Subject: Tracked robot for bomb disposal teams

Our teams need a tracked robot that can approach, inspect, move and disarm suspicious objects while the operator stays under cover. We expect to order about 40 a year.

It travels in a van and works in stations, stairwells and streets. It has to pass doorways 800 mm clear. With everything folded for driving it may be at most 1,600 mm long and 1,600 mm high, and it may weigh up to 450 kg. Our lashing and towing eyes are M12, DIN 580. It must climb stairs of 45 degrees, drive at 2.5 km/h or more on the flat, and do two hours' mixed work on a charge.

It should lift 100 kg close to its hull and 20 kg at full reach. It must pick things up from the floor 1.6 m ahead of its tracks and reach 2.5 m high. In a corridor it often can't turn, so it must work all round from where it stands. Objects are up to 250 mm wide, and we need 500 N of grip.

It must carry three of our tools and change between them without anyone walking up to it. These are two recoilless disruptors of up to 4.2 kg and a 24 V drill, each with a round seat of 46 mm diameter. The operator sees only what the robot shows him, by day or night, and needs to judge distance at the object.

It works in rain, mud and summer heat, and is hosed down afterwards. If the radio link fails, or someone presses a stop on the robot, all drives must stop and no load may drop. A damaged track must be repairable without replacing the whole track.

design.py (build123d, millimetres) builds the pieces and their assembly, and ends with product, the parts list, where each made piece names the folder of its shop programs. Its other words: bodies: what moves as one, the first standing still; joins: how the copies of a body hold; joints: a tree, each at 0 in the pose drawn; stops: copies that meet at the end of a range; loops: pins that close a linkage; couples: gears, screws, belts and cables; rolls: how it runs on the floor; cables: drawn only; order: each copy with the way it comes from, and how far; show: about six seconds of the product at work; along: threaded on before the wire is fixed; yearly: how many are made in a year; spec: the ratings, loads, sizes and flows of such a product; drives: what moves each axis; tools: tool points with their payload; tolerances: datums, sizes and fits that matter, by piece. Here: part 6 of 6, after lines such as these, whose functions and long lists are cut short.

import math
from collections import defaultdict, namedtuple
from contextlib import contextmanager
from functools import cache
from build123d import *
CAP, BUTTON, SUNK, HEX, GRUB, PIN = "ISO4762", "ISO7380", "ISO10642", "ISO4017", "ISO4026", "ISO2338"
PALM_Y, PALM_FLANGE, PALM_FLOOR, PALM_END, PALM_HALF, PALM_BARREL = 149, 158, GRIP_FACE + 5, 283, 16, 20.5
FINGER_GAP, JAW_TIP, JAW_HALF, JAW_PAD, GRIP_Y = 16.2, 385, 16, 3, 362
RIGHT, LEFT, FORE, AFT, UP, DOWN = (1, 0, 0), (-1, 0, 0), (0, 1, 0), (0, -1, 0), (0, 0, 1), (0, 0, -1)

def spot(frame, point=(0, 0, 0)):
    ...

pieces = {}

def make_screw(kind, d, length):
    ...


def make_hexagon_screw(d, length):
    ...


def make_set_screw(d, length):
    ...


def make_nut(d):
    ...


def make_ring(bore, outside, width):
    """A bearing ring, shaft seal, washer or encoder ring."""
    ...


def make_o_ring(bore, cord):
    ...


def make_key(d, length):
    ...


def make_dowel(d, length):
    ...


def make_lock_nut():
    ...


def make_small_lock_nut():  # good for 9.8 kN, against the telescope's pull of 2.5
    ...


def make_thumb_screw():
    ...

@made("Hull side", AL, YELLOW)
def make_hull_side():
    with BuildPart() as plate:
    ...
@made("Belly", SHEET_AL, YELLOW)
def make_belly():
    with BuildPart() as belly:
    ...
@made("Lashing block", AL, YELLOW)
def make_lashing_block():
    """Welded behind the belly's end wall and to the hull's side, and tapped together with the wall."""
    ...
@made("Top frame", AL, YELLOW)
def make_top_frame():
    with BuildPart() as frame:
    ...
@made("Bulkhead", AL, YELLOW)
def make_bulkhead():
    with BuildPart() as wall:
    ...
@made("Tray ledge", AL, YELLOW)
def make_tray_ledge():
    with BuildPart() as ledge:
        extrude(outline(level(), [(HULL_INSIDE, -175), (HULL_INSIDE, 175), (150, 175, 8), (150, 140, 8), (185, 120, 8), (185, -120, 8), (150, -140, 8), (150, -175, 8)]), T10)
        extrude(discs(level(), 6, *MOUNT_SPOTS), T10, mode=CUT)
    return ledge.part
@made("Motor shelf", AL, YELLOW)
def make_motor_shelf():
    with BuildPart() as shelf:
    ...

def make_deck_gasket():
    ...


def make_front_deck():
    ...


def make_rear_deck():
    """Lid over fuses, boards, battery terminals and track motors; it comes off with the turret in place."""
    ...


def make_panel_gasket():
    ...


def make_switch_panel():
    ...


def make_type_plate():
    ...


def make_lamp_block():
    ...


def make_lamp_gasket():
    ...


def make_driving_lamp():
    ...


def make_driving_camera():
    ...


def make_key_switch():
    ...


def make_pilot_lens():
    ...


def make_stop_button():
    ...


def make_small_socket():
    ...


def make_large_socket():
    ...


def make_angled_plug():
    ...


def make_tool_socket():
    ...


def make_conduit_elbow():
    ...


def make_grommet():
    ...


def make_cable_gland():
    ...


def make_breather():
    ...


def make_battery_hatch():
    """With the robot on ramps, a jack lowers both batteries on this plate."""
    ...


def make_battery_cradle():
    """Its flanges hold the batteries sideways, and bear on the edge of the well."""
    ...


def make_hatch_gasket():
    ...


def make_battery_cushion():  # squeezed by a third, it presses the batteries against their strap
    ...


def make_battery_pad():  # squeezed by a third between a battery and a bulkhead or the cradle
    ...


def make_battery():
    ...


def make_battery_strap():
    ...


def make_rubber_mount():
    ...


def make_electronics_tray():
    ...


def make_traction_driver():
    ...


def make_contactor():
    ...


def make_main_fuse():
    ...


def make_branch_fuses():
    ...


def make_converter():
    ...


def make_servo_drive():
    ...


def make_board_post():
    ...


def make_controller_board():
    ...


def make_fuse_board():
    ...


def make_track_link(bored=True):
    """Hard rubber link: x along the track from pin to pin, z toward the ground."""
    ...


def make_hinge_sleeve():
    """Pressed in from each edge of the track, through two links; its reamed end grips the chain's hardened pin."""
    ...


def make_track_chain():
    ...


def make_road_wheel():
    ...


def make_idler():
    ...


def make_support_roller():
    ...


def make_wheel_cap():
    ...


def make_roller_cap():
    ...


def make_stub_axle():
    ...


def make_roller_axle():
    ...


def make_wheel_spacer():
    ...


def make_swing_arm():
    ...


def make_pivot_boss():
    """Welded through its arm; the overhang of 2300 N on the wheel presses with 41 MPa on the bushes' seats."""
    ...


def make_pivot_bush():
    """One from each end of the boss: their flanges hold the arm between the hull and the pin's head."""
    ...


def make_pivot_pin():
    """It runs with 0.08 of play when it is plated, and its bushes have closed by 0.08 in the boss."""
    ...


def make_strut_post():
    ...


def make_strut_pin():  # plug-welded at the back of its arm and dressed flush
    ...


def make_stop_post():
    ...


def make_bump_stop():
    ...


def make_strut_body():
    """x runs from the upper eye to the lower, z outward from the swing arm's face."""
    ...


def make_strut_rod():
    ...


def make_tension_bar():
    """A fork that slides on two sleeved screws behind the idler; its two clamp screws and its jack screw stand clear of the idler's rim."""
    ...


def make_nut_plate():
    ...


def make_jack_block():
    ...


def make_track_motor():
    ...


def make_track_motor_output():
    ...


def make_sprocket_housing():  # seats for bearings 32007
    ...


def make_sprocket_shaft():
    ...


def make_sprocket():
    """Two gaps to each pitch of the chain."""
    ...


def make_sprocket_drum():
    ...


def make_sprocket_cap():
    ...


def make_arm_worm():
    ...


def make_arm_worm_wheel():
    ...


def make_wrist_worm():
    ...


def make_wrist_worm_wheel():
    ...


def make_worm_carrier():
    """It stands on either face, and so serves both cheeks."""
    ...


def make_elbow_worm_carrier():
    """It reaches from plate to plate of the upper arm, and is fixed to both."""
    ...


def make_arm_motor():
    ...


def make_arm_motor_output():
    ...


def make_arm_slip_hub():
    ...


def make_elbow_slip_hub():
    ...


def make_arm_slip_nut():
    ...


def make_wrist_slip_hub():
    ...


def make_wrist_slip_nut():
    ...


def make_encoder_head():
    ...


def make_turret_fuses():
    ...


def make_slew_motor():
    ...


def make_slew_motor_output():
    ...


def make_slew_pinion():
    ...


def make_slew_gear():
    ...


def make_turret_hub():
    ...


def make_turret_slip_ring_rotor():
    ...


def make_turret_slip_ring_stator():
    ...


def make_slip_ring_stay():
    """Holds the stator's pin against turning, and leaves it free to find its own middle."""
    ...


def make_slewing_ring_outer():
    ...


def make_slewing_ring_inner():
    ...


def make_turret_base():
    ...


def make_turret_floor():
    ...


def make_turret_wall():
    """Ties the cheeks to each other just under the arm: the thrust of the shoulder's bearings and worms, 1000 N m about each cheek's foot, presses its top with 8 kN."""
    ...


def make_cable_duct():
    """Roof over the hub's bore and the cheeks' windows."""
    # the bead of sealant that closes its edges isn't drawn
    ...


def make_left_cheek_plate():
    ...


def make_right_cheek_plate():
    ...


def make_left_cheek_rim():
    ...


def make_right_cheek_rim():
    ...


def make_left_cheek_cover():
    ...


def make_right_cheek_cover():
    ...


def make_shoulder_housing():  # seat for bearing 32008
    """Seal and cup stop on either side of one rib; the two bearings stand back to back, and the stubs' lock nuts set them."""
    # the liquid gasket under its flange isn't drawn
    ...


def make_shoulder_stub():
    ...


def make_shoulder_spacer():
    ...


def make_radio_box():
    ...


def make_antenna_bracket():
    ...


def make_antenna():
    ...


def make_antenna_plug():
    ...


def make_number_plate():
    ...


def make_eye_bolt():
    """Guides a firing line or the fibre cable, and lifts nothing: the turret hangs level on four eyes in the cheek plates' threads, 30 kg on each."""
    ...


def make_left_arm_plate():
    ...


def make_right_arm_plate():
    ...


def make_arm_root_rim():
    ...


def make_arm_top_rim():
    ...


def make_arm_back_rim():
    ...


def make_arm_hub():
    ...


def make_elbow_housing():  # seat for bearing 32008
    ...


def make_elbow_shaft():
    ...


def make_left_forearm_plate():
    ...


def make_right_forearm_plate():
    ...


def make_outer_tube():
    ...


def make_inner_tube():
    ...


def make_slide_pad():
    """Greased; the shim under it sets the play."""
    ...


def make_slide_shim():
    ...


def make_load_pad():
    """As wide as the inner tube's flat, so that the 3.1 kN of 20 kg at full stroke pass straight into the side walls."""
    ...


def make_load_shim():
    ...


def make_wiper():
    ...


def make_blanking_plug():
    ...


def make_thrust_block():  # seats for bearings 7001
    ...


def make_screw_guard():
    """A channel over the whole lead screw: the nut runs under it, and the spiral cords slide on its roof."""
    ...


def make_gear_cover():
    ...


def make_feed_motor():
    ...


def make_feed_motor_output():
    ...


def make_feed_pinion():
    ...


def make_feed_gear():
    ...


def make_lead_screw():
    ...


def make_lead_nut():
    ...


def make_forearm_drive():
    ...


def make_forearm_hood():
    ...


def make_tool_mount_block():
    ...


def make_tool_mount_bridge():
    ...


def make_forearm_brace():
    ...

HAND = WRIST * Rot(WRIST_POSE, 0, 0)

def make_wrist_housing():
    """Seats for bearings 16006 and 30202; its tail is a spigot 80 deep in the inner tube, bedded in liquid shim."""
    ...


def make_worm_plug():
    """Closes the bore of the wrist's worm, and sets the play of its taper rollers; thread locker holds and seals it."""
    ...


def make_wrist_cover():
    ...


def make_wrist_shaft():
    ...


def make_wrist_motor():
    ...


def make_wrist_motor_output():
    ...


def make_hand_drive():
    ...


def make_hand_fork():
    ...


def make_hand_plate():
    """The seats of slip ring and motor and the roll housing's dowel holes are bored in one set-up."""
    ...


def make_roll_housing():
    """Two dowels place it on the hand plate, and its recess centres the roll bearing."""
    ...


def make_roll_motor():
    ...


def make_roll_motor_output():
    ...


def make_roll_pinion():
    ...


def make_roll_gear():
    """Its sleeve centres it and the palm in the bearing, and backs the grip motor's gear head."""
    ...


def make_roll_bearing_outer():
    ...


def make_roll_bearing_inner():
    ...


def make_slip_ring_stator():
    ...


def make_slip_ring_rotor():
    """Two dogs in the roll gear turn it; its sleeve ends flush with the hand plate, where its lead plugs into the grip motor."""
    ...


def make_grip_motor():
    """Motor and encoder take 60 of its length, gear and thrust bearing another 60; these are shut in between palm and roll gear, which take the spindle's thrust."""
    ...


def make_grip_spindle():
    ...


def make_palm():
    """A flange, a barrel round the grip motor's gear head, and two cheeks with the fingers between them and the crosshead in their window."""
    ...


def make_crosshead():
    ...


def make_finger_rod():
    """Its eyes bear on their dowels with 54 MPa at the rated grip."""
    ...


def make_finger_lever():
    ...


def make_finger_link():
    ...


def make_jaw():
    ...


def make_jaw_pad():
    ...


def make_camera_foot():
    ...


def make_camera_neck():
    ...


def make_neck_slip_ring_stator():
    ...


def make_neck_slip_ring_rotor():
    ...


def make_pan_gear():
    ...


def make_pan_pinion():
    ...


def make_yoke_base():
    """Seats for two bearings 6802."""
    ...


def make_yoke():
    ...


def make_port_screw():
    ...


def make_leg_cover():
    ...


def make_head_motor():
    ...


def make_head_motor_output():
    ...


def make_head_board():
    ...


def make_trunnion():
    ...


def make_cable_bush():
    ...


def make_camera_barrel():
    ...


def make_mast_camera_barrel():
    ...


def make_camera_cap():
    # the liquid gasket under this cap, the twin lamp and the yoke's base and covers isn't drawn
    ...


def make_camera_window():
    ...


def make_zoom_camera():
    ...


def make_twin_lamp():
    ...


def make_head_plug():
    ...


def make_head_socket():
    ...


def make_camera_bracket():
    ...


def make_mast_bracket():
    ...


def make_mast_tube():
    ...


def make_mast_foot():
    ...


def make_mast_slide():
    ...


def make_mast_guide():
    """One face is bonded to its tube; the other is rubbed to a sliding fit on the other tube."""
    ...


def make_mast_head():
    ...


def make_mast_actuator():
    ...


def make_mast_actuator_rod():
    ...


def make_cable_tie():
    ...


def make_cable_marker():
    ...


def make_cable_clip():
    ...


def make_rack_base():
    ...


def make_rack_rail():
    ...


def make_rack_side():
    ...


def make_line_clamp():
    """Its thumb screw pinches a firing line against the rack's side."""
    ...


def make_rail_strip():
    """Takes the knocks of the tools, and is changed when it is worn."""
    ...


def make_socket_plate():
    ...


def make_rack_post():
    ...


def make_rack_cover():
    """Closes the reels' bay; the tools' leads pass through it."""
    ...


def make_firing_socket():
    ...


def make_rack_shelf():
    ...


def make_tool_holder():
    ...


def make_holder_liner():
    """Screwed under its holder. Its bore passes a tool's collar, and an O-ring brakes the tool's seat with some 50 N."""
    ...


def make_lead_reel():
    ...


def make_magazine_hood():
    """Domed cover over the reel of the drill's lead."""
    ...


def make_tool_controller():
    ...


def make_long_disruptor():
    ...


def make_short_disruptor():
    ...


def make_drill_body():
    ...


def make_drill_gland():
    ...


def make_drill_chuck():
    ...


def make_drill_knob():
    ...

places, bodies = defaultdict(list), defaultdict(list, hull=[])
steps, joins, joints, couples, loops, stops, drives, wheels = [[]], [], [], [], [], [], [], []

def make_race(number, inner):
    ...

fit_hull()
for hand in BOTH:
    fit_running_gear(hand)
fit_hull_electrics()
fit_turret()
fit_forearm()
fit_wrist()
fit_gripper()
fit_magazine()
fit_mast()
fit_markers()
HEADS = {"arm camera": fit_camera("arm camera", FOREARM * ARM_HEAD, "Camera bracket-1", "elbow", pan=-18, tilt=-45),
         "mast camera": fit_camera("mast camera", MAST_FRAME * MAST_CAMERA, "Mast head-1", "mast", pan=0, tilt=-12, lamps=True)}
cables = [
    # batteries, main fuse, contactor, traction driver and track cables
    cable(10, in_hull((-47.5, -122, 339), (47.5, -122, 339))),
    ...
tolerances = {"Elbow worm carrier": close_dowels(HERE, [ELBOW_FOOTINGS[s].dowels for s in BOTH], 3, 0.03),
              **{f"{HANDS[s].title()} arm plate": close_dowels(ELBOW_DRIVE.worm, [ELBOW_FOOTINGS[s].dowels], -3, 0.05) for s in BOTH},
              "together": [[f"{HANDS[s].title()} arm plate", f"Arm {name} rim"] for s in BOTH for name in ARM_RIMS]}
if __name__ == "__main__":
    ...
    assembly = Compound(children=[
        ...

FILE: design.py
        *[at * make_set_screw(12, 16) for at in places["Set screw M12x16"]],  # Set screw M12x16
        *[at * make_screw(BUTTON, 10, 16) for at in places["Button screw M10x16"]],  # Button screw M10x16
        *[at * make_jack_block() for at in places["Jack block"]],  # Jack block
        *[at * make_screw(CAP, 6, 30) for at in places["Cap screw M6x30"]],  # Cap screw M6x30
        *[at * make_tension_bar() for at in places["Tension bar"]],  # Tension bar
        *[at * make_stub_axle() for at in places["Stub axle"]],  # Stub axle
        *[at * make_nut_plate() for at in places["Nut plate"]],  # Nut plate
        *[at * make_ring(10.2, 14, 13.5) for at in places["Spacer sleeve 10.2x14x13.5"]],  # Spacer sleeve 10.2x14x13.5
        *[at * make_ring(10.5, 25, 3) for at in places["Washer 10.5x25x3"]],  # Washer 10.5x25x3
        *[at * make_screw(CAP, 10, 35) for at in places["Cap screw M10x35"]],  # Cap screw M10x35
        *[at * make_hexagon_screw(10, 60) for at in places["Hexagon screw M10x60"]],  # Hexagon screw M10x60
        *[at * make_roller_axle() for at in places["Roller axle"]],  # Roller axle
        *[at * make_ring(13, 24, 2.5) for at in places["Washer 13x24x2.5"]],  # Washer 13x24x2.5
        *[at * make_nut(12) for at in places["Nut M12"]],  # Nut M12
        *[at * make_stop_post() for at in places["Stop post"]],  # Stop post
        *[at * make_bump_stop() for at in places["Bump stop"]],  # Bump stop
        *[at * make_swing_arm() for at in places["Swing arm"]],  # Swing arm
        *[at * make_pivot_boss() for at in places["Pivot boss"]],  # Pivot boss
        *[at * make_strut_pin() for at in places["Strut pin"]],  # Strut pin
        *[at * make_pivot_bush() for at in places["Pivot bush"]],  # Pivot bush
        *[at * make_pivot_pin() for at in places["Pivot pin"]],  # Pivot pin
        *[at * make_strut_post() for at in places["Strut post"]],  # Strut post
        *[at * make_strut_body() for at in places["Strut body"]],  # Strut body
        *[at * make_strut_rod() for at in places["Strut rod"]],  # Strut rod
        *[at * make_ring(5.3, 15, 1.2) for at in places["Washer 5.3x15x1.2"]],  # Washer 5.3x15x1.2
        *[at * make_screw(BUTTON, 5, 10) for at in places["Button screw M5x10"]],  # Button screw M5x10
        *[at * make_road_wheel() for at in places["Road wheel"]],  # Road wheel
        *[at * make_race("6004", inner=True) for at in places["Bearing 6004 inner"]],  # Bearing 6004 inner
        *[at * make_race("6004", inner=False) for at in places["Bearing 6004 outer"]],  # Bearing 6004 outer
        *[at * make_wheel_spacer() for at in places["Wheel spacer"]],  # Wheel spacer
        *[at * make_ring(8.4, 24, 2) for at in places["Washer 8.4x24x2"]],  # Washer 8.4x24x2
        *[at * make_screw(BUTTON, 8, 16) for at in places["Button screw M8x16"]],  # Button screw M8x16
        *[at * make_wheel_cap() for at in places["Wheel cap"]],  # Wheel cap
        *[at * make_o_ring(88, 2.5) for at in places["O-ring 88x2.5"]],  # O-ring 88x2.5
        *[at * make_track_motor() for at in places["Track motor"]],  # Track motor
        *[at * make_track_motor_output() for at in places["Track motor output"]],  # Track motor output
        *[at * make_sprocket_housing() for at in places["Sprocket housing"]],  # Sprocket housing
        *[at * make_race("32007", inner=True) for at in places["Bearing 32007 inner"]],  # Bearing 32007 inner
        *[at * make_race("32007", inner=False) for at in places["Bearing 32007 outer"]],  # Bearing 32007 outer
        *[at * make_ring(45, 62, 7) for at in places["Shaft seal 45x62x7"]],  # Shaft seal 45x62x7
        *[at * make_sprocket_shaft() for at in places["Sprocket shaft"]],  # Sprocket shaft
        *[at * make_lock_nut() for at in places["Lock nut"]],  # Lock nut
        *[at * make_key(30, 56) for at in places["Key 8x7x56"]],  # Key 8x7x56
        *[at * make_screw(CAP, 8, 30) for at in places["Cap screw M8x30"]],  # Cap screw M8x30
        *[at * make_sprocket() for at in places["Sprocket"]],  # Sprocket
        *[at * make_sprocket_drum() for at in places["Sprocket drum"]],  # Sprocket drum

        *[at * make_ring(8.4, 12, 38.8) for at in places["Spacer sleeve 8.4x12x38.8"]],  # Spacer sleeve 8.4x12x38.8
        *[at * make_sprocket_cap() for at in places["Sprocket cap"]],  # Sprocket cap
        *[at * make_screw(SUNK, 8, 65) for at in places["Countersunk screw M8x65"]],  # Countersunk screw M8x65
        *[at * make_idler() for at in places["Idler"]],  # Idler
        *[at * make_support_roller() for at in places["Support roller"]],  # Support roller
        *[at * make_roller_cap() for at in places["Roller cap"]],  # Roller cap
        *[at * make_o_ring(46, 2.5) for at in places["O-ring 46x2.5"]],  # O-ring 46x2.5
        *[at * make_track_chain() for at in places["Track chain"]],  # Track chain
        *[at * make_track_link() for at in places["Track link"]],  # Track link
        *[at * make_hinge_sleeve() for at in places["Hinge sleeve"]],  # Hinge sleeve
        *[at * make_mast_bracket() for at in places["Mast bracket"]],  # Mast bracket
        *[at * make_screw(SUNK, 8, 25) for at in places["Countersunk screw M8x25"]],  # Countersunk screw M8x25
        *[at * make_nut(8) for at in places["Nut M8"]],  # Nut M8
        *[at * make_rubber_mount() for at in places["Rubber mount"]],  # Rubber mount
        *[at * make_electronics_tray() for at in places["Electronics tray"]],  # Electronics tray
        *[at * make_traction_driver() for at in places["Traction driver"]],  # Traction driver
        *[at * make_screw(CAP, 4, 8) for at in places["Cap screw M4x8"]],  # Cap screw M4x8
        *[at * make_contactor() for at in places["Contactor"]],  # Contactor
        *[at * make_main_fuse() for at in places["Main fuse"]],  # Main fuse
        *[at * make_converter() for at in places["Converter"]],  # Converter
        *[at * make_servo_drive() for at in places["Servo drive"]],  # Servo drive
        *[at * make_branch_fuses() for at in places["Branch fuses"]],  # Branch fuses
        *[at * make_board_post() for at in places["Board post"]],  # Board post
        *[at * make_controller_board() for at in places["Controller board"]],  # Controller board
        *[at * make_screw(BUTTON, 3, 6) for at in places["Button screw M3x6"]],  # Button screw M3x6
        *[at * make_fuse_board() for at in places["Fuse board"]],  # Fuse board
        *[at * make_screw(BUTTON, 6, 10) for at in places["Button screw M6x10"]],  # Button screw M6x10
        *[at * make_panel_gasket() for at in places["Panel gasket"]],  # Panel gasket
        *[at * make_switch_panel() for at in places["Switch panel"]],  # Switch panel
        *[at * make_grommet() for at in places["Grommet"]],  # Grommet
        *[at * make_screw(SUNK, 5, 12) for at in places["Countersunk screw M5x12"]],  # Countersunk screw M5x12
        *[at * make_ring(4.3, 12, 1.6) for at in places["Washer 4.3x12x1.6"]],  # Washer 4.3x12x1.6
        *[at * make_screw(BUTTON, 4, 6) for at in places["Button screw M4x6"]],  # Button screw M4x6
        *[at * make_small_socket() for at in places["Small socket"]],  # Small socket
        *[at * make_large_socket() for at in places["Large socket"]],  # Large socket
        *[at * make_key_switch() for at in places["Key switch"]],  # Key switch
        *[at * make_pilot_lens() for at in places["Pilot lens"]],  # Pilot lens
        *[at * make_stop_button() for at in places["Stop button"]],  # Stop button
        *[at * make_angled_plug() for at in places["Angled plug"]],  # Angled plug
        *[at * make_cable_gland() for at in places["Cable gland"]],  # Cable gland
        *[at * make_breather() for at in places["Breather"]],  # Breather
        *[at * make_type_plate() for at in places["Type plate"]],  # Type plate
        *[at * make_screw(BUTTON, 3, 8) for at in places["Button screw M3x8"]],  # Button screw M3x8
        *[at * make_lamp_gasket() for at in places["Lamp gasket"]],  # Lamp gasket
        *[at * make_lamp_block() for at in places["Lamp block"]],  # Lamp block
        *[at * make_screw(CAP, 5, 30) for at in places["Cap screw M5x30"]],  # Cap screw M5x30
        *[at * make_driving_lamp() for at in places["Driving lamp"]],  # Driving lamp
        *[at * make_driving_camera() for at in places["Driving camera"]],  # Driving camera
        *[at * make_battery_pad() for at in places["Battery pad"]],  # Battery pad
        *[at * make_battery_strap() for at in places["Battery strap"]],  # Battery strap
        *[at * make_screw(BUTTON, 5, 16) for at in places["Button screw M5x16"]],  # Button screw M5x16
        *[at * make_battery() for at in places["Battery"]],  # Battery
        *[at * make_hatch_gasket() for at in places["Hatch gasket"]],  # Hatch gasket
        *[at * make_battery_hatch() for at in places["Battery hatch"]],  # Battery hatch
        *[at * make_battery_cradle() for at in places["Battery cradle"]],  # Battery cradle
        *[at * make_battery_cushion() for at in places["Battery cushion"]],  # Battery cushion
        *[at * make_screw(SUNK, 6, 16) for at in places["Countersunk screw M6x16"]],  # Countersunk screw M6x16
        *[at * make_dowel(6, 16) for at in places["Dowel 6x16"]],  # Dowel 6x16
        *[at * make_dowel(8, 32) for at in places["Dowel 8x32"]],  # Dowel 8x32
        *[at * make_slew_motor() for at in places["Slew motor"]],  # Slew motor
        *[at * make_slew_motor_output() for at in places["Slew motor output"]],  # Slew motor output
        *[at * make_screw(CAP, 6, 16) for at in places["Cap screw M6x16"]],  # Cap screw M6x16
        *[at * make_slew_pinion() for at in places["Slew pinion"]],  # Slew pinion
        *[at * make_encoder_head() for at in places["Encoder head"]],  # Encoder head
        *[at * make_screw(CAP, 3, 16) for at in places["Cap screw M3x16"]],  # Cap screw M3x16
        *[at * make_slip_ring_stay() for at in places["Slip ring stay"]],  # Slip ring stay
        *[at * make_screw(BUTTON, 4, 10) for at in places["Button screw M4x10"]],  # Button screw M4x10
        *[at * make_deck_gasket() for at in places["Deck gasket"]],  # Deck gasket
        *[at * make_ring(9, 18, 1.2) for at in places["Shim 9x18x1.2"]],  # Shim 9x18x1.2
        *[at * make_front_deck() for at in places["Front deck"]],  # Front deck
        *[at * make_rear_deck() for at in places["Rear deck"]],  # Rear deck
        *[at * make_screw(SUNK, 8, 20) for at in places["Countersunk screw M8x20"]],  # Countersunk screw M8x20
        *[at * make_left_arm_plate() for at in places["Left arm plate"]],  # Left arm plate
        *[at * make_elbow_worm_carrier() for at in places["Elbow worm carrier"]],  # Elbow worm carrier
        *[at * make_race("30202", inner=True) for at in places["Bearing 30202 inner"]],  # Bearing 30202 inner
        *[at * make_race("30202", inner=False) for at in places["Bearing 30202 outer"]],  # Bearing 30202 outer
        *[at * make_dowel(10, 16) for at in places["Dowel 10x16"]],  # Dowel 10x16
        *[at * make_screw(SUNK, 8, 16) for at in places["Countersunk screw M8x16"]],  # Countersunk screw M8x16
        *[at * make_ring(3.2, 6, 4) for at in places["Spacer sleeve 3.2x6x4"]],  # Spacer sleeve 3.2x6x4
        *[at * make_elbow_housing() for at in places["Elbow housing"]],  # Elbow housing
        *[at * make_race("32008", inner=True) for at in places["Bearing 32008 inner"]],  # Bearing 32008 inner
        *[at * make_race("32008", inner=False) for at in places["Bearing 32008 outer"]],  # Bearing 32008 outer
        *[at * make_ring(48, 58, 3) for at in places["Shaft seal 48x58x3"]],  # Shaft seal 48x58x3
        *[at * make_screw(SUNK, 4, 10) for at in places["Countersunk screw M4x10"]],  # Countersunk screw M4x10
        *[at * make_elbow_shaft() for at in places["Elbow shaft"]],  # Elbow shaft
        *[at * make_elbow_slip_hub() for at in places["Elbow slip hub"]],  # Elbow slip hub
        *[at * make_ring(100, 106, 6) for at in places["Encoder ring 100x106x6"]],  # Encoder ring 100x106x6
        *[at * make_arm_worm_wheel() for at in places["Arm worm wheel"]],  # Arm worm wheel
        *[at * make_arm_slip_nut() for at in places["Arm slip nut"]],  # Arm slip nut
        *[at * make_arm_worm() for at in places["Arm worm"]],  # Arm worm
        *[at * make_race("32004", inner=True) for at in places["Bearing 32004 inner"]],  # Bearing 32004 inner
        *[at * make_race("32004", inner=False) for at in places["Bearing 32004 outer"]],  # Bearing 32004 outer
        *[at * make_key(14, 20) for at in places["Key 5x5x20"]],  # Key 5x5x20
        *[at * make_arm_motor() for at in places["Arm motor"]],  # Arm motor
        *[at * make_arm_motor_output() for at in places["Arm motor output"]],  # Arm motor output
        *[at * make_screw(CAP, 5, 20) for at in places["Cap screw M5x20"]],  # Cap screw M5x20
        *[at * make_arm_root_rim() for at in places["Arm root rim"]],  # Arm root rim
        *[at * make_arm_top_rim() for at in places["Arm top rim"]],  # Arm top rim
        *[at * make_arm_back_rim() for at in places["Arm back rim"]],  # Arm back rim
        *[at * make_dowel(5, 14) for at in places["Dowel 5x14"]],  # Dowel 5x14
        *[at * make_screw(SUNK, 4, 16) for at in places["Countersunk screw M4x16"]],  # Countersunk screw M4x16
        *[at * make_arm_hub() for at in places["Arm hub"]],  # Arm hub
        *[at * make_right_arm_plate() for at in places["Right arm plate"]],  # Right arm plate
        *[at * make_tool_socket() for at in places["Tool socket"]],  # Tool socket
        *[at * make_port_screw() for at in places["Port screw"]],  # Port screw
        *[at * make_conduit_elbow() for at in places["Conduit elbow"]],  # Conduit elbow
        *[at * make_shoulder_stub() for at in places["Shoulder stub"]],  # Shoulder stub
        *[at * make_left_cheek_plate() for at in places["Left cheek plate"]],  # Left cheek plate
        *[at * make_left_cheek_rim() for at in places["Left cheek rim"]],  # Left cheek rim
        *[at * make_shoulder_housing() for at in places["Shoulder housing"]],  # Shoulder housing
        *[at * make_screw(SUNK, 6, 25) for at in places["Countersunk screw M6x25"]],  # Countersunk screw M6x25
        *[at * make_ring(50, 68, 8) for at in places["Shaft seal 50x68x8"]],  # Shaft seal 50x68x8
        *[at * make_worm_carrier() for at in places["Worm carrier"]],  # Worm carrier
        *[at * make_dowel(10, 26) for at in places["Dowel 10x26"]],  # Dowel 10x26
        *[at * make_turret_wall() for at in places["Turret wall"]],  # Turret wall
        *[at * make_screw(SUNK, 8, 30) for at in places["Countersunk screw M8x30"]],  # Countersunk screw M8x30
        *[at * make_shoulder_spacer() for at in places["Shoulder spacer"]],  # Shoulder spacer
        *[at * make_arm_slip_hub() for at in places["Arm slip hub"]],  # Arm slip hub
        *[at * make_right_cheek_plate() for at in places["Right cheek plate"]],  # Right cheek plate
        *[at * make_right_cheek_rim() for at in places["Right cheek rim"]],  # Right cheek rim
        *[at * make_turret_floor() for at in places["Turret floor"]],  # Turret floor
        *[at * make_dowel(8, 20) for at in places["Dowel 8x20"]],  # Dowel 8x20
        *[at * make_slewing_ring_outer() for at in places["Slewing ring outer"]],  # Slewing ring outer
        *[at * make_slewing_ring_inner() for at in places["Slewing ring inner"]],  # Slewing ring inner
        *[at * make_turret_base() for at in places["Turret base"]],  # Turret base
        *[at * make_screw(SUNK, 10, 35) for at in places["Countersunk screw M10x35"]],  # Countersunk screw M10x35
        *[at * make_o_ring(292, 3) for at in places["O-ring 292x3"]],  # O-ring 292x3
        *[at * make_turret_hub() for at in places["Turret hub"]],  # Turret hub
        *[at * make_slew_gear() for at in places["Slew gear"]],  # Slew gear
        *[at * make_screw(CAP, 10, 90) for at in places["Cap screw M10x90"]],  # Cap screw M10x90
        *[at * make_ring(124, 130, 6) for at in places["Encoder ring 124x130x6"]],  # Encoder ring 124x130x6
        *[at * make_screw(CAP, 8, 35) for at in places["Cap screw M8x35"]],  # Cap screw M8x35
        *[at * make_set_screw(8, 12) for at in places["Set screw M8x12"]],  # Set screw M8x12
        *[at * make_turret_slip_ring_rotor() for at in places["Turret slip ring rotor"]],  # Turret slip ring rotor
        *[at * make_turret_slip_ring_stator() for at in places["Turret slip ring stator"]],  # Turret slip ring stator
        *[at * make_screw(CAP, 4, 12) for at in places["Cap screw M4x12"]],  # Cap screw M4x12
        *[at * make_cable_duct() for at in places["Cable duct"]],  # Cable duct
        *[at * make_screw(BUTTON, 5, 8) for at in places["Button screw M5x8"]],  # Button screw M5x8
        *[at * make_turret_fuses() for at in places["Turret fuses"]],  # Turret fuses
        *[at * make_left_cheek_cover() for at in places["Left cheek cover"]],  # Left cheek cover
        *[at * make_right_cheek_cover() for at in places["Right cheek cover"]],  # Right cheek cover
        *[at * make_radio_box() for at in places["Radio box"]],  # Radio box
        *[at * make_screw(BUTTON, 4, 12) for at in places["Button screw M4x12"]],  # Button screw M4x12
        *[at * make_antenna_bracket() for at in places["Antenna bracket"]],  # Antenna bracket
        *[at * make_antenna() for at in places["Antenna"]],  # Antenna
        *[at * make_antenna_plug() for at in places["Antenna plug"]],  # Antenna plug
        *[at * make_number_plate() for at in places["Number plate"]],  # Number plate
        *[at * make_eye_bolt() for at in places["Eye bolt"]],  # Eye bolt
        *[at * make_ring(40, 48, 4) for at in places["Spacer ring 40x48x4"]],  # Spacer ring 40x48x4
        *[at * make_left_forearm_plate() for at in places["Left forearm plate"]],  # Left forearm plate
        *[at * make_outer_tube() for at in places["Outer tube"]],  # Outer tube
        *[at * make_slide_shim() for at in places["Slide shim"]],  # Slide shim
        *[at * make_slide_pad() for at in places["Slide pad"]],  # Slide pad
        *[at * make_load_shim() for at in places["Load shim"]],  # Load shim
        *[at * make_load_pad() for at in places["Load pad"]],  # Load pad
        *[at * make_inner_tube() for at in places["Inner tube"]],  # Inner tube
        *[at * make_thrust_block() for at in places["Thrust block"]],  # Thrust block
        *[at * make_race("7001", inner=True) for at in places["Bearing 7001 inner"]],  # Bearing 7001 inner
        *[at * make_race("7001", inner=False) for at in places["Bearing 7001 outer"]],  # Bearing 7001 outer
        *[at * make_lead_screw() for at in places["Lead screw"]],  # Lead screw
        *[at * make_lead_nut() for at in places["Lead nut"]],  # Lead nut
        *[at * make_screw_guard() for at in places["Screw guard"]],  # Screw guard
        *[at * make_feed_motor() for at in places["Feed motor"]],  # Feed motor
        *[at * make_feed_motor_output() for at in places["Feed motor output"]],  # Feed motor output
        *[at * make_screw(SUNK, 3, 12) for at in places["Countersunk screw M3x12"]],  # Countersunk screw M3x12
        *[at * make_ring(12, 18, 1) for at in places["Spacer ring 12x18x1"]],  # Spacer ring 12x18x1
        *[at * make_key(12, 7) for at in places["Key 4x4x7"]],  # Key 4x4x7
        *[at * make_feed_gear() for at in places["Feed gear"]],  # Feed gear
        *[at * make_small_lock_nut() for at in places["Small lock nut"]],  # Small lock nut
        *[at * make_feed_pinion() for at in places["Feed pinion"]],  # Feed pinion
        *[at * make_gear_cover() for at in places["Gear cover"]],  # Gear cover
        *[at * make_right_forearm_plate() for at in places["Right forearm plate"]],  # Right forearm plate
        *[at * make_wiper() for at in places["Wiper"]],  # Wiper
        *[at * make_screw(BUTTON, 6, 16) for at in places["Button screw M6x16"]],  # Button screw M6x16
        *[at * make_forearm_drive() for at in places["Forearm drive"]],  # Forearm drive
        *[at * make_forearm_hood() for at in places["Forearm hood"]],  # Forearm hood
        *[at * make_screw(BUTTON, 4, 8) for at in places["Button screw M4x8"]],  # Button screw M4x8
        *[at * make_forearm_brace() for at in places["Forearm brace"]],  # Forearm brace
        *[at * make_screw(SUNK, 5, 20) for at in places["Countersunk screw M5x20"]],  # Countersunk screw M5x20
        *[at * make_tool_mount_block() for at in places["Tool mount block"]],  # Tool mount block
        *[at * make_tool_mount_bridge() for at in places["Tool mount bridge"]],  # Tool mount bridge
        *[at * make_screw(CAP, 8, 70) for at in places["Cap screw M8x70"]],  # Cap screw M8x70
        *[at * make_camera_bracket() for at in places["Camera bracket"]],  # Camera bracket
        *[at * make_screw(CAP, 6, 25) for at in places["Cap screw M6x25"]],  # Cap screw M6x25
        *[at * make_thumb_screw() for at in places["Thumb screw"]],  # Thumb screw
        *[at * make_wrist_housing() for at in places["Wrist housing"]],  # Wrist housing
        *[at * make_race("16006", inner=True) for at in places["Bearing 16006 inner"]],  # Bearing 16006 inner
        *[at * make_race("16006", inner=False) for at in places["Bearing 16006 outer"]],  # Bearing 16006 outer
        *[at * make_wrist_shaft() for at in places["Wrist shaft"]],  # Wrist shaft
        *[at * make_wrist_slip_hub() for at in places["Wrist slip hub"]],  # Wrist slip hub
        *[at * make_ring(64, 70, 6) for at in places["Encoder ring 64x70x6"]],  # Encoder ring 64x70x6
        *[at * make_wrist_worm_wheel() for at in places["Wrist worm wheel"]],  # Wrist worm wheel
        *[at * make_wrist_slip_nut() for at in places["Wrist slip nut"]],  # Wrist slip nut
        *[at * make_wrist_worm() for at in places["Wrist worm"]],  # Wrist worm
        *[at * make_wrist_motor() for at in places["Wrist motor"]],  # Wrist motor
        *[at * make_wrist_motor_output() for at in places["Wrist motor output"]],  # Wrist motor output
        *[at * make_screw(CAP, 6, 20) for at in places["Cap screw M6x20"]],  # Cap screw M6x20
        *[at * make_worm_plug() for at in places["Worm plug"]],  # Worm plug
        *[at * make_wrist_cover() for at in places["Wrist cover"]],  # Wrist cover
        *[at * make_screw(SUNK, 4, 12) for at in places["Countersunk screw M4x12"]],  # Countersunk screw M4x12
        *[at * make_ring(30, 36, 3) for at in places["Spacer ring 30x36x3"]],  # Spacer ring 30x36x3
        *[at * make_hand_fork() for at in places["Hand fork"]],  # Hand fork
        *[at * make_blanking_plug() for at in places["Blanking plug"]],  # Blanking plug
        *[at * make_hand_plate() for at in places["Hand plate"]],  # Hand plate
        *[at * make_hand_drive() for at in places["Hand drive"]],  # Hand drive
        *[at * make_roll_motor() for at in places["Roll motor"]],  # Roll motor
        *[at * make_roll_motor_output() for at in places["Roll motor output"]],  # Roll motor output
        *[at * make_roll_pinion() for at in places["Roll pinion"]],  # Roll pinion
        *[at * make_slip_ring_stator() for at in places["Slip ring stator"]],  # Slip ring stator
        *[at * make_slip_ring_rotor() for at in places["Slip ring rotor"]],  # Slip ring rotor
        *[at * make_roll_housing() for at in places["Roll housing"]],  # Roll housing
        *[at * make_roll_bearing_outer() for at in places["Roll bearing outer"]],  # Roll bearing outer
        *[at * make_roll_bearing_inner() for at in places["Roll bearing inner"]],  # Roll bearing inner
        *[at * make_screw(CAP, 4, 16) for at in places["Cap screw M4x16"]],  # Cap screw M4x16
        *[at * make_palm() for at in places["Palm"]],  # Palm
        *[at * make_crosshead() for at in places["Crosshead"]],  # Crosshead
        *[at * make_grip_motor() for at in places["Grip motor"]],  # Grip motor
        *[at * make_grip_spindle() for at in places["Grip spindle"]],  # Grip spindle
        *[at * make_screw(SUNK, 3, 10) for at in places["Countersunk screw M3x10"]],  # Countersunk screw M3x10
        *[at * make_roll_gear() for at in places["Roll gear"]],  # Roll gear
        *[at * make_screw(CAP, 4, 35) for at in places["Cap screw M4x35"]],  # Cap screw M4x35
        *[at * make_screw(CAP, 4, 40) for at in places["Cap screw M4x40"]],  # Cap screw M4x40
        *[at * make_finger_lever() for at in places["Finger lever"]],  # Finger lever
        *[at * make_finger_rod() for at in places["Finger rod"]],  # Finger rod
        *[at * make_dowel(8, 16) for at in places["Dowel 8x16"]],  # Dowel 8x16
        *[at * make_finger_link() for at in places["Finger link"]],  # Finger link
        *[at * make_jaw() for at in places["Jaw"]],  # Jaw
        *[at * make_jaw_pad() for at in places["Jaw pad"]],  # Jaw pad
        *[at * make_rack_base() for at in places["Rack base"]],  # Rack base
        *[at * make_rack_rail() for at in places["Rack rail"]],  # Rack rail
        *[at * make_rack_side() for at in places["Rack side"]],  # Rack side
        *[at * make_rack_shelf() for at in places["Rack shelf"]],  # Rack shelf
        *[at * make_socket_plate() for at in places["Socket plate"]],  # Socket plate
        *[at * make_rack_post() for at in places["Rack post"]],  # Rack post
        *[at * make_firing_socket() for at in places["Firing socket"]],  # Firing socket
        *[at * make_rail_strip() for at in places["Rail strip"]],  # Rail strip
        *[at * make_lead_reel() for at in places["Lead reel"]],  # Lead reel
        *[at * make_tool_controller() for at in places["Tool controller"]],  # Tool controller
        *[at * make_screw(BUTTON, 5, 12) for at in places["Button screw M5x12"]],  # Button screw M5x12
        *[at * make_rack_cover() for at in places["Rack cover"]],  # Rack cover
        *[at * make_magazine_hood() for at in places["Magazine hood"]],  # Magazine hood
        *[at * make_tool_holder() for at in places["Tool holder"]],  # Tool holder
        *[at * make_holder_liner() for at in places["Holder liner"]],  # Holder liner
        *[at * make_o_ring(45, 3) for at in places["O-ring 45x3"]],  # O-ring 45x3
        *[at * make_screw(CAP, 6, 12) for at in places["Cap screw M6x12"]],  # Cap screw M6x12
        *[at * make_line_clamp() for at in places["Line clamp"]],  # Line clamp
        *[at * make_long_disruptor() for at in places["Long disruptor"]],  # Long disruptor
        *[at * make_drill_body() for at in places["Drill body"]],  # Drill body
        *[at * make_drill_chuck() for at in places["Drill chuck"]],  # Drill chuck
        *[at * make_drill_knob() for at in places["Drill knob"]],  # Drill knob
        *[at * make_drill_gland() for at in places["Drill gland"]],  # Drill gland
        *[at * make_short_disruptor() for at in places["Short disruptor"]],  # Short disruptor
        *[at * make_mast_tube() for at in places["Mast tube"]],  # Mast tube
        *[at * make_mast_head() for at in places["Mast head"]],  # Mast head
        *[at * make_mast_actuator() for at in places["Mast actuator"]],  # Mast actuator
        *[at * make_mast_actuator_rod() for at in places["Mast actuator rod"]],  # Mast actuator rod
        *[at * make_mast_slide() for at in places["Mast slide"]],  # Mast slide
        *[at * make_mast_guide() for at in places["Mast guide"]],  # Mast guide
        *[at * make_mast_foot() for at in places["Mast foot"]],  # Mast foot
        *[at * make_cable_tie() for at in places["Cable tie"]],  # Cable tie
        *[at * make_cable_clip() for at in places["Cable clip"]],  # Cable clip
        *[at * make_cable_marker() for at in places["Cable marker"]],  # Cable marker
        *[at * make_head_socket() for at in places["Head socket"]],  # Head socket
        *[at * make_camera_neck() for at in places["Camera neck"]],  # Camera neck
        *[at * make_neck_slip_ring_stator() for at in places["Neck slip ring stator"]],  # Neck slip ring stator
        *[at * make_neck_slip_ring_rotor() for at in places["Neck slip ring rotor"]],  # Neck slip ring rotor
        *[at * make_camera_foot() for at in places["Camera foot"]],  # Camera foot
        *[at * make_head_plug() for at in places["Head plug"]],  # Head plug
        *[at * make_screw(SUNK, 4, 20) for at in places["Countersunk screw M4x20"]],  # Countersunk screw M4x20
        *[at * make_race("6802", inner=True) for at in places["Bearing 6802 inner"]],  # Bearing 6802 inner
        *[at * make_race("6802", inner=False) for at in places["Bearing 6802 outer"]],  # Bearing 6802 outer
        *[at * make_yoke_base() for at in places["Yoke base"]],  # Yoke base
        *[at * make_pan_gear() for at in places["Pan gear"]],  # Pan gear
        *[at * make_yoke() for at in places["Yoke"]],  # Yoke
        *[at * make_head_motor() for at in places["Head motor"]],  # Head motor
        *[at * make_head_motor_output() for at in places["Head motor output"]],  # Head motor output
        *[at * make_screw(CAP, 3, 20) for at in places["Cap screw M3x20"]],  # Cap screw M3x20
        *[at * make_pan_pinion() for at in places["Pan pinion"]],  # Pan pinion
        *[at * make_screw(BUTTON, 3, 10) for at in places["Button screw M3x10"]],  # Button screw M3x10
        *[at * make_camera_barrel() for at in places["Camera barrel"]],  # Camera barrel
        *[at * make_camera_window() for at in places["Camera window"]],  # Camera window
        *[at * make_camera_cap() for at in places["Camera cap"]],  # Camera cap
        *[at * make_zoom_camera() for at in places["Zoom camera"]],  # Zoom camera
        *[at * make_screw(CAP, 3, 8) for at in places["Cap screw M3x8"]],  # Cap screw M3x8
        *[at * make_screw(CAP, 3, 12) for at in places["Cap screw M3x12"]],  # Cap screw M3x12
        *[at * make_race("6801", inner=True) for at in places["Bearing 6801 inner"]],  # Bearing 6801 inner
        *[at * make_race("6801", inner=False) for at in places["Bearing 6801 outer"]],  # Bearing 6801 outer
        *[at * make_trunnion() for at in places["Trunnion"]],  # Trunnion
        *[at * make_cable_bush() for at in places["Cable bush"]],  # Cable bush
        *[at * make_head_board() for at in places["Head board"]],  # Head board
        *[at * make_leg_cover() for at in places["Leg cover"]],  # Leg cover
        *[at * make_mast_camera_barrel() for at in places["Mast camera barrel"]],  # Mast camera barrel
        *[at * make_twin_lamp() for at in places["Twin lamp"]],  # Twin lamp
    ])

product = {
    "name": "Tracked bomb disposal robot",
    "yearly": 40,
    "pieces": pieces,
    "bodies": dict(bodies),
    "joins": joins,
    "joints": joints,
    "stops": stops,
    "loops": loops,
    "couples": couples,
    "rolls": {"along": list(FORE), "wheels": wheels},
    "drives": drives,
    "tools": [{"on": "Palm-1", "at": spot(HAND, (0, GRIP_Y, 0)), "payload_kg": 20}],  # at full reach; 100 kg close to the hull
    "cables": cables,
    "tolerances": tolerances,
    "order": steps[0],
    "show": [{"move": {"shoulder": 60, "elbow": 50, "mast": 300, "roll": 340, "left track": 120, "right track": 120, "mast camera pan": 20}, "seconds": 1.5},
             {"move": {"turret": 35, "shoulder": 120, "elbow": 80, "telescope": 300, "wrist": 15, "gripper": 31, "arm camera tilt": 35, "mast camera tilt": -15}, "seconds": 2},
             {"move": {"gripper": 8}, "seconds": 0.8},
             {"move": {"turret": 70, "shoulder": 75, "elbow": 85, "wrist": -10, "wrist roll": 90, "arm camera pan": 18}, "seconds": 1.7}],
    "spec": {"grams": 383000, "volts": 24,
             "loads": [{"on": "Palm-1", "newtons": 200, "way": list(DOWN), "at": spot(HAND, (0, PALM_END, 0))}]},
}
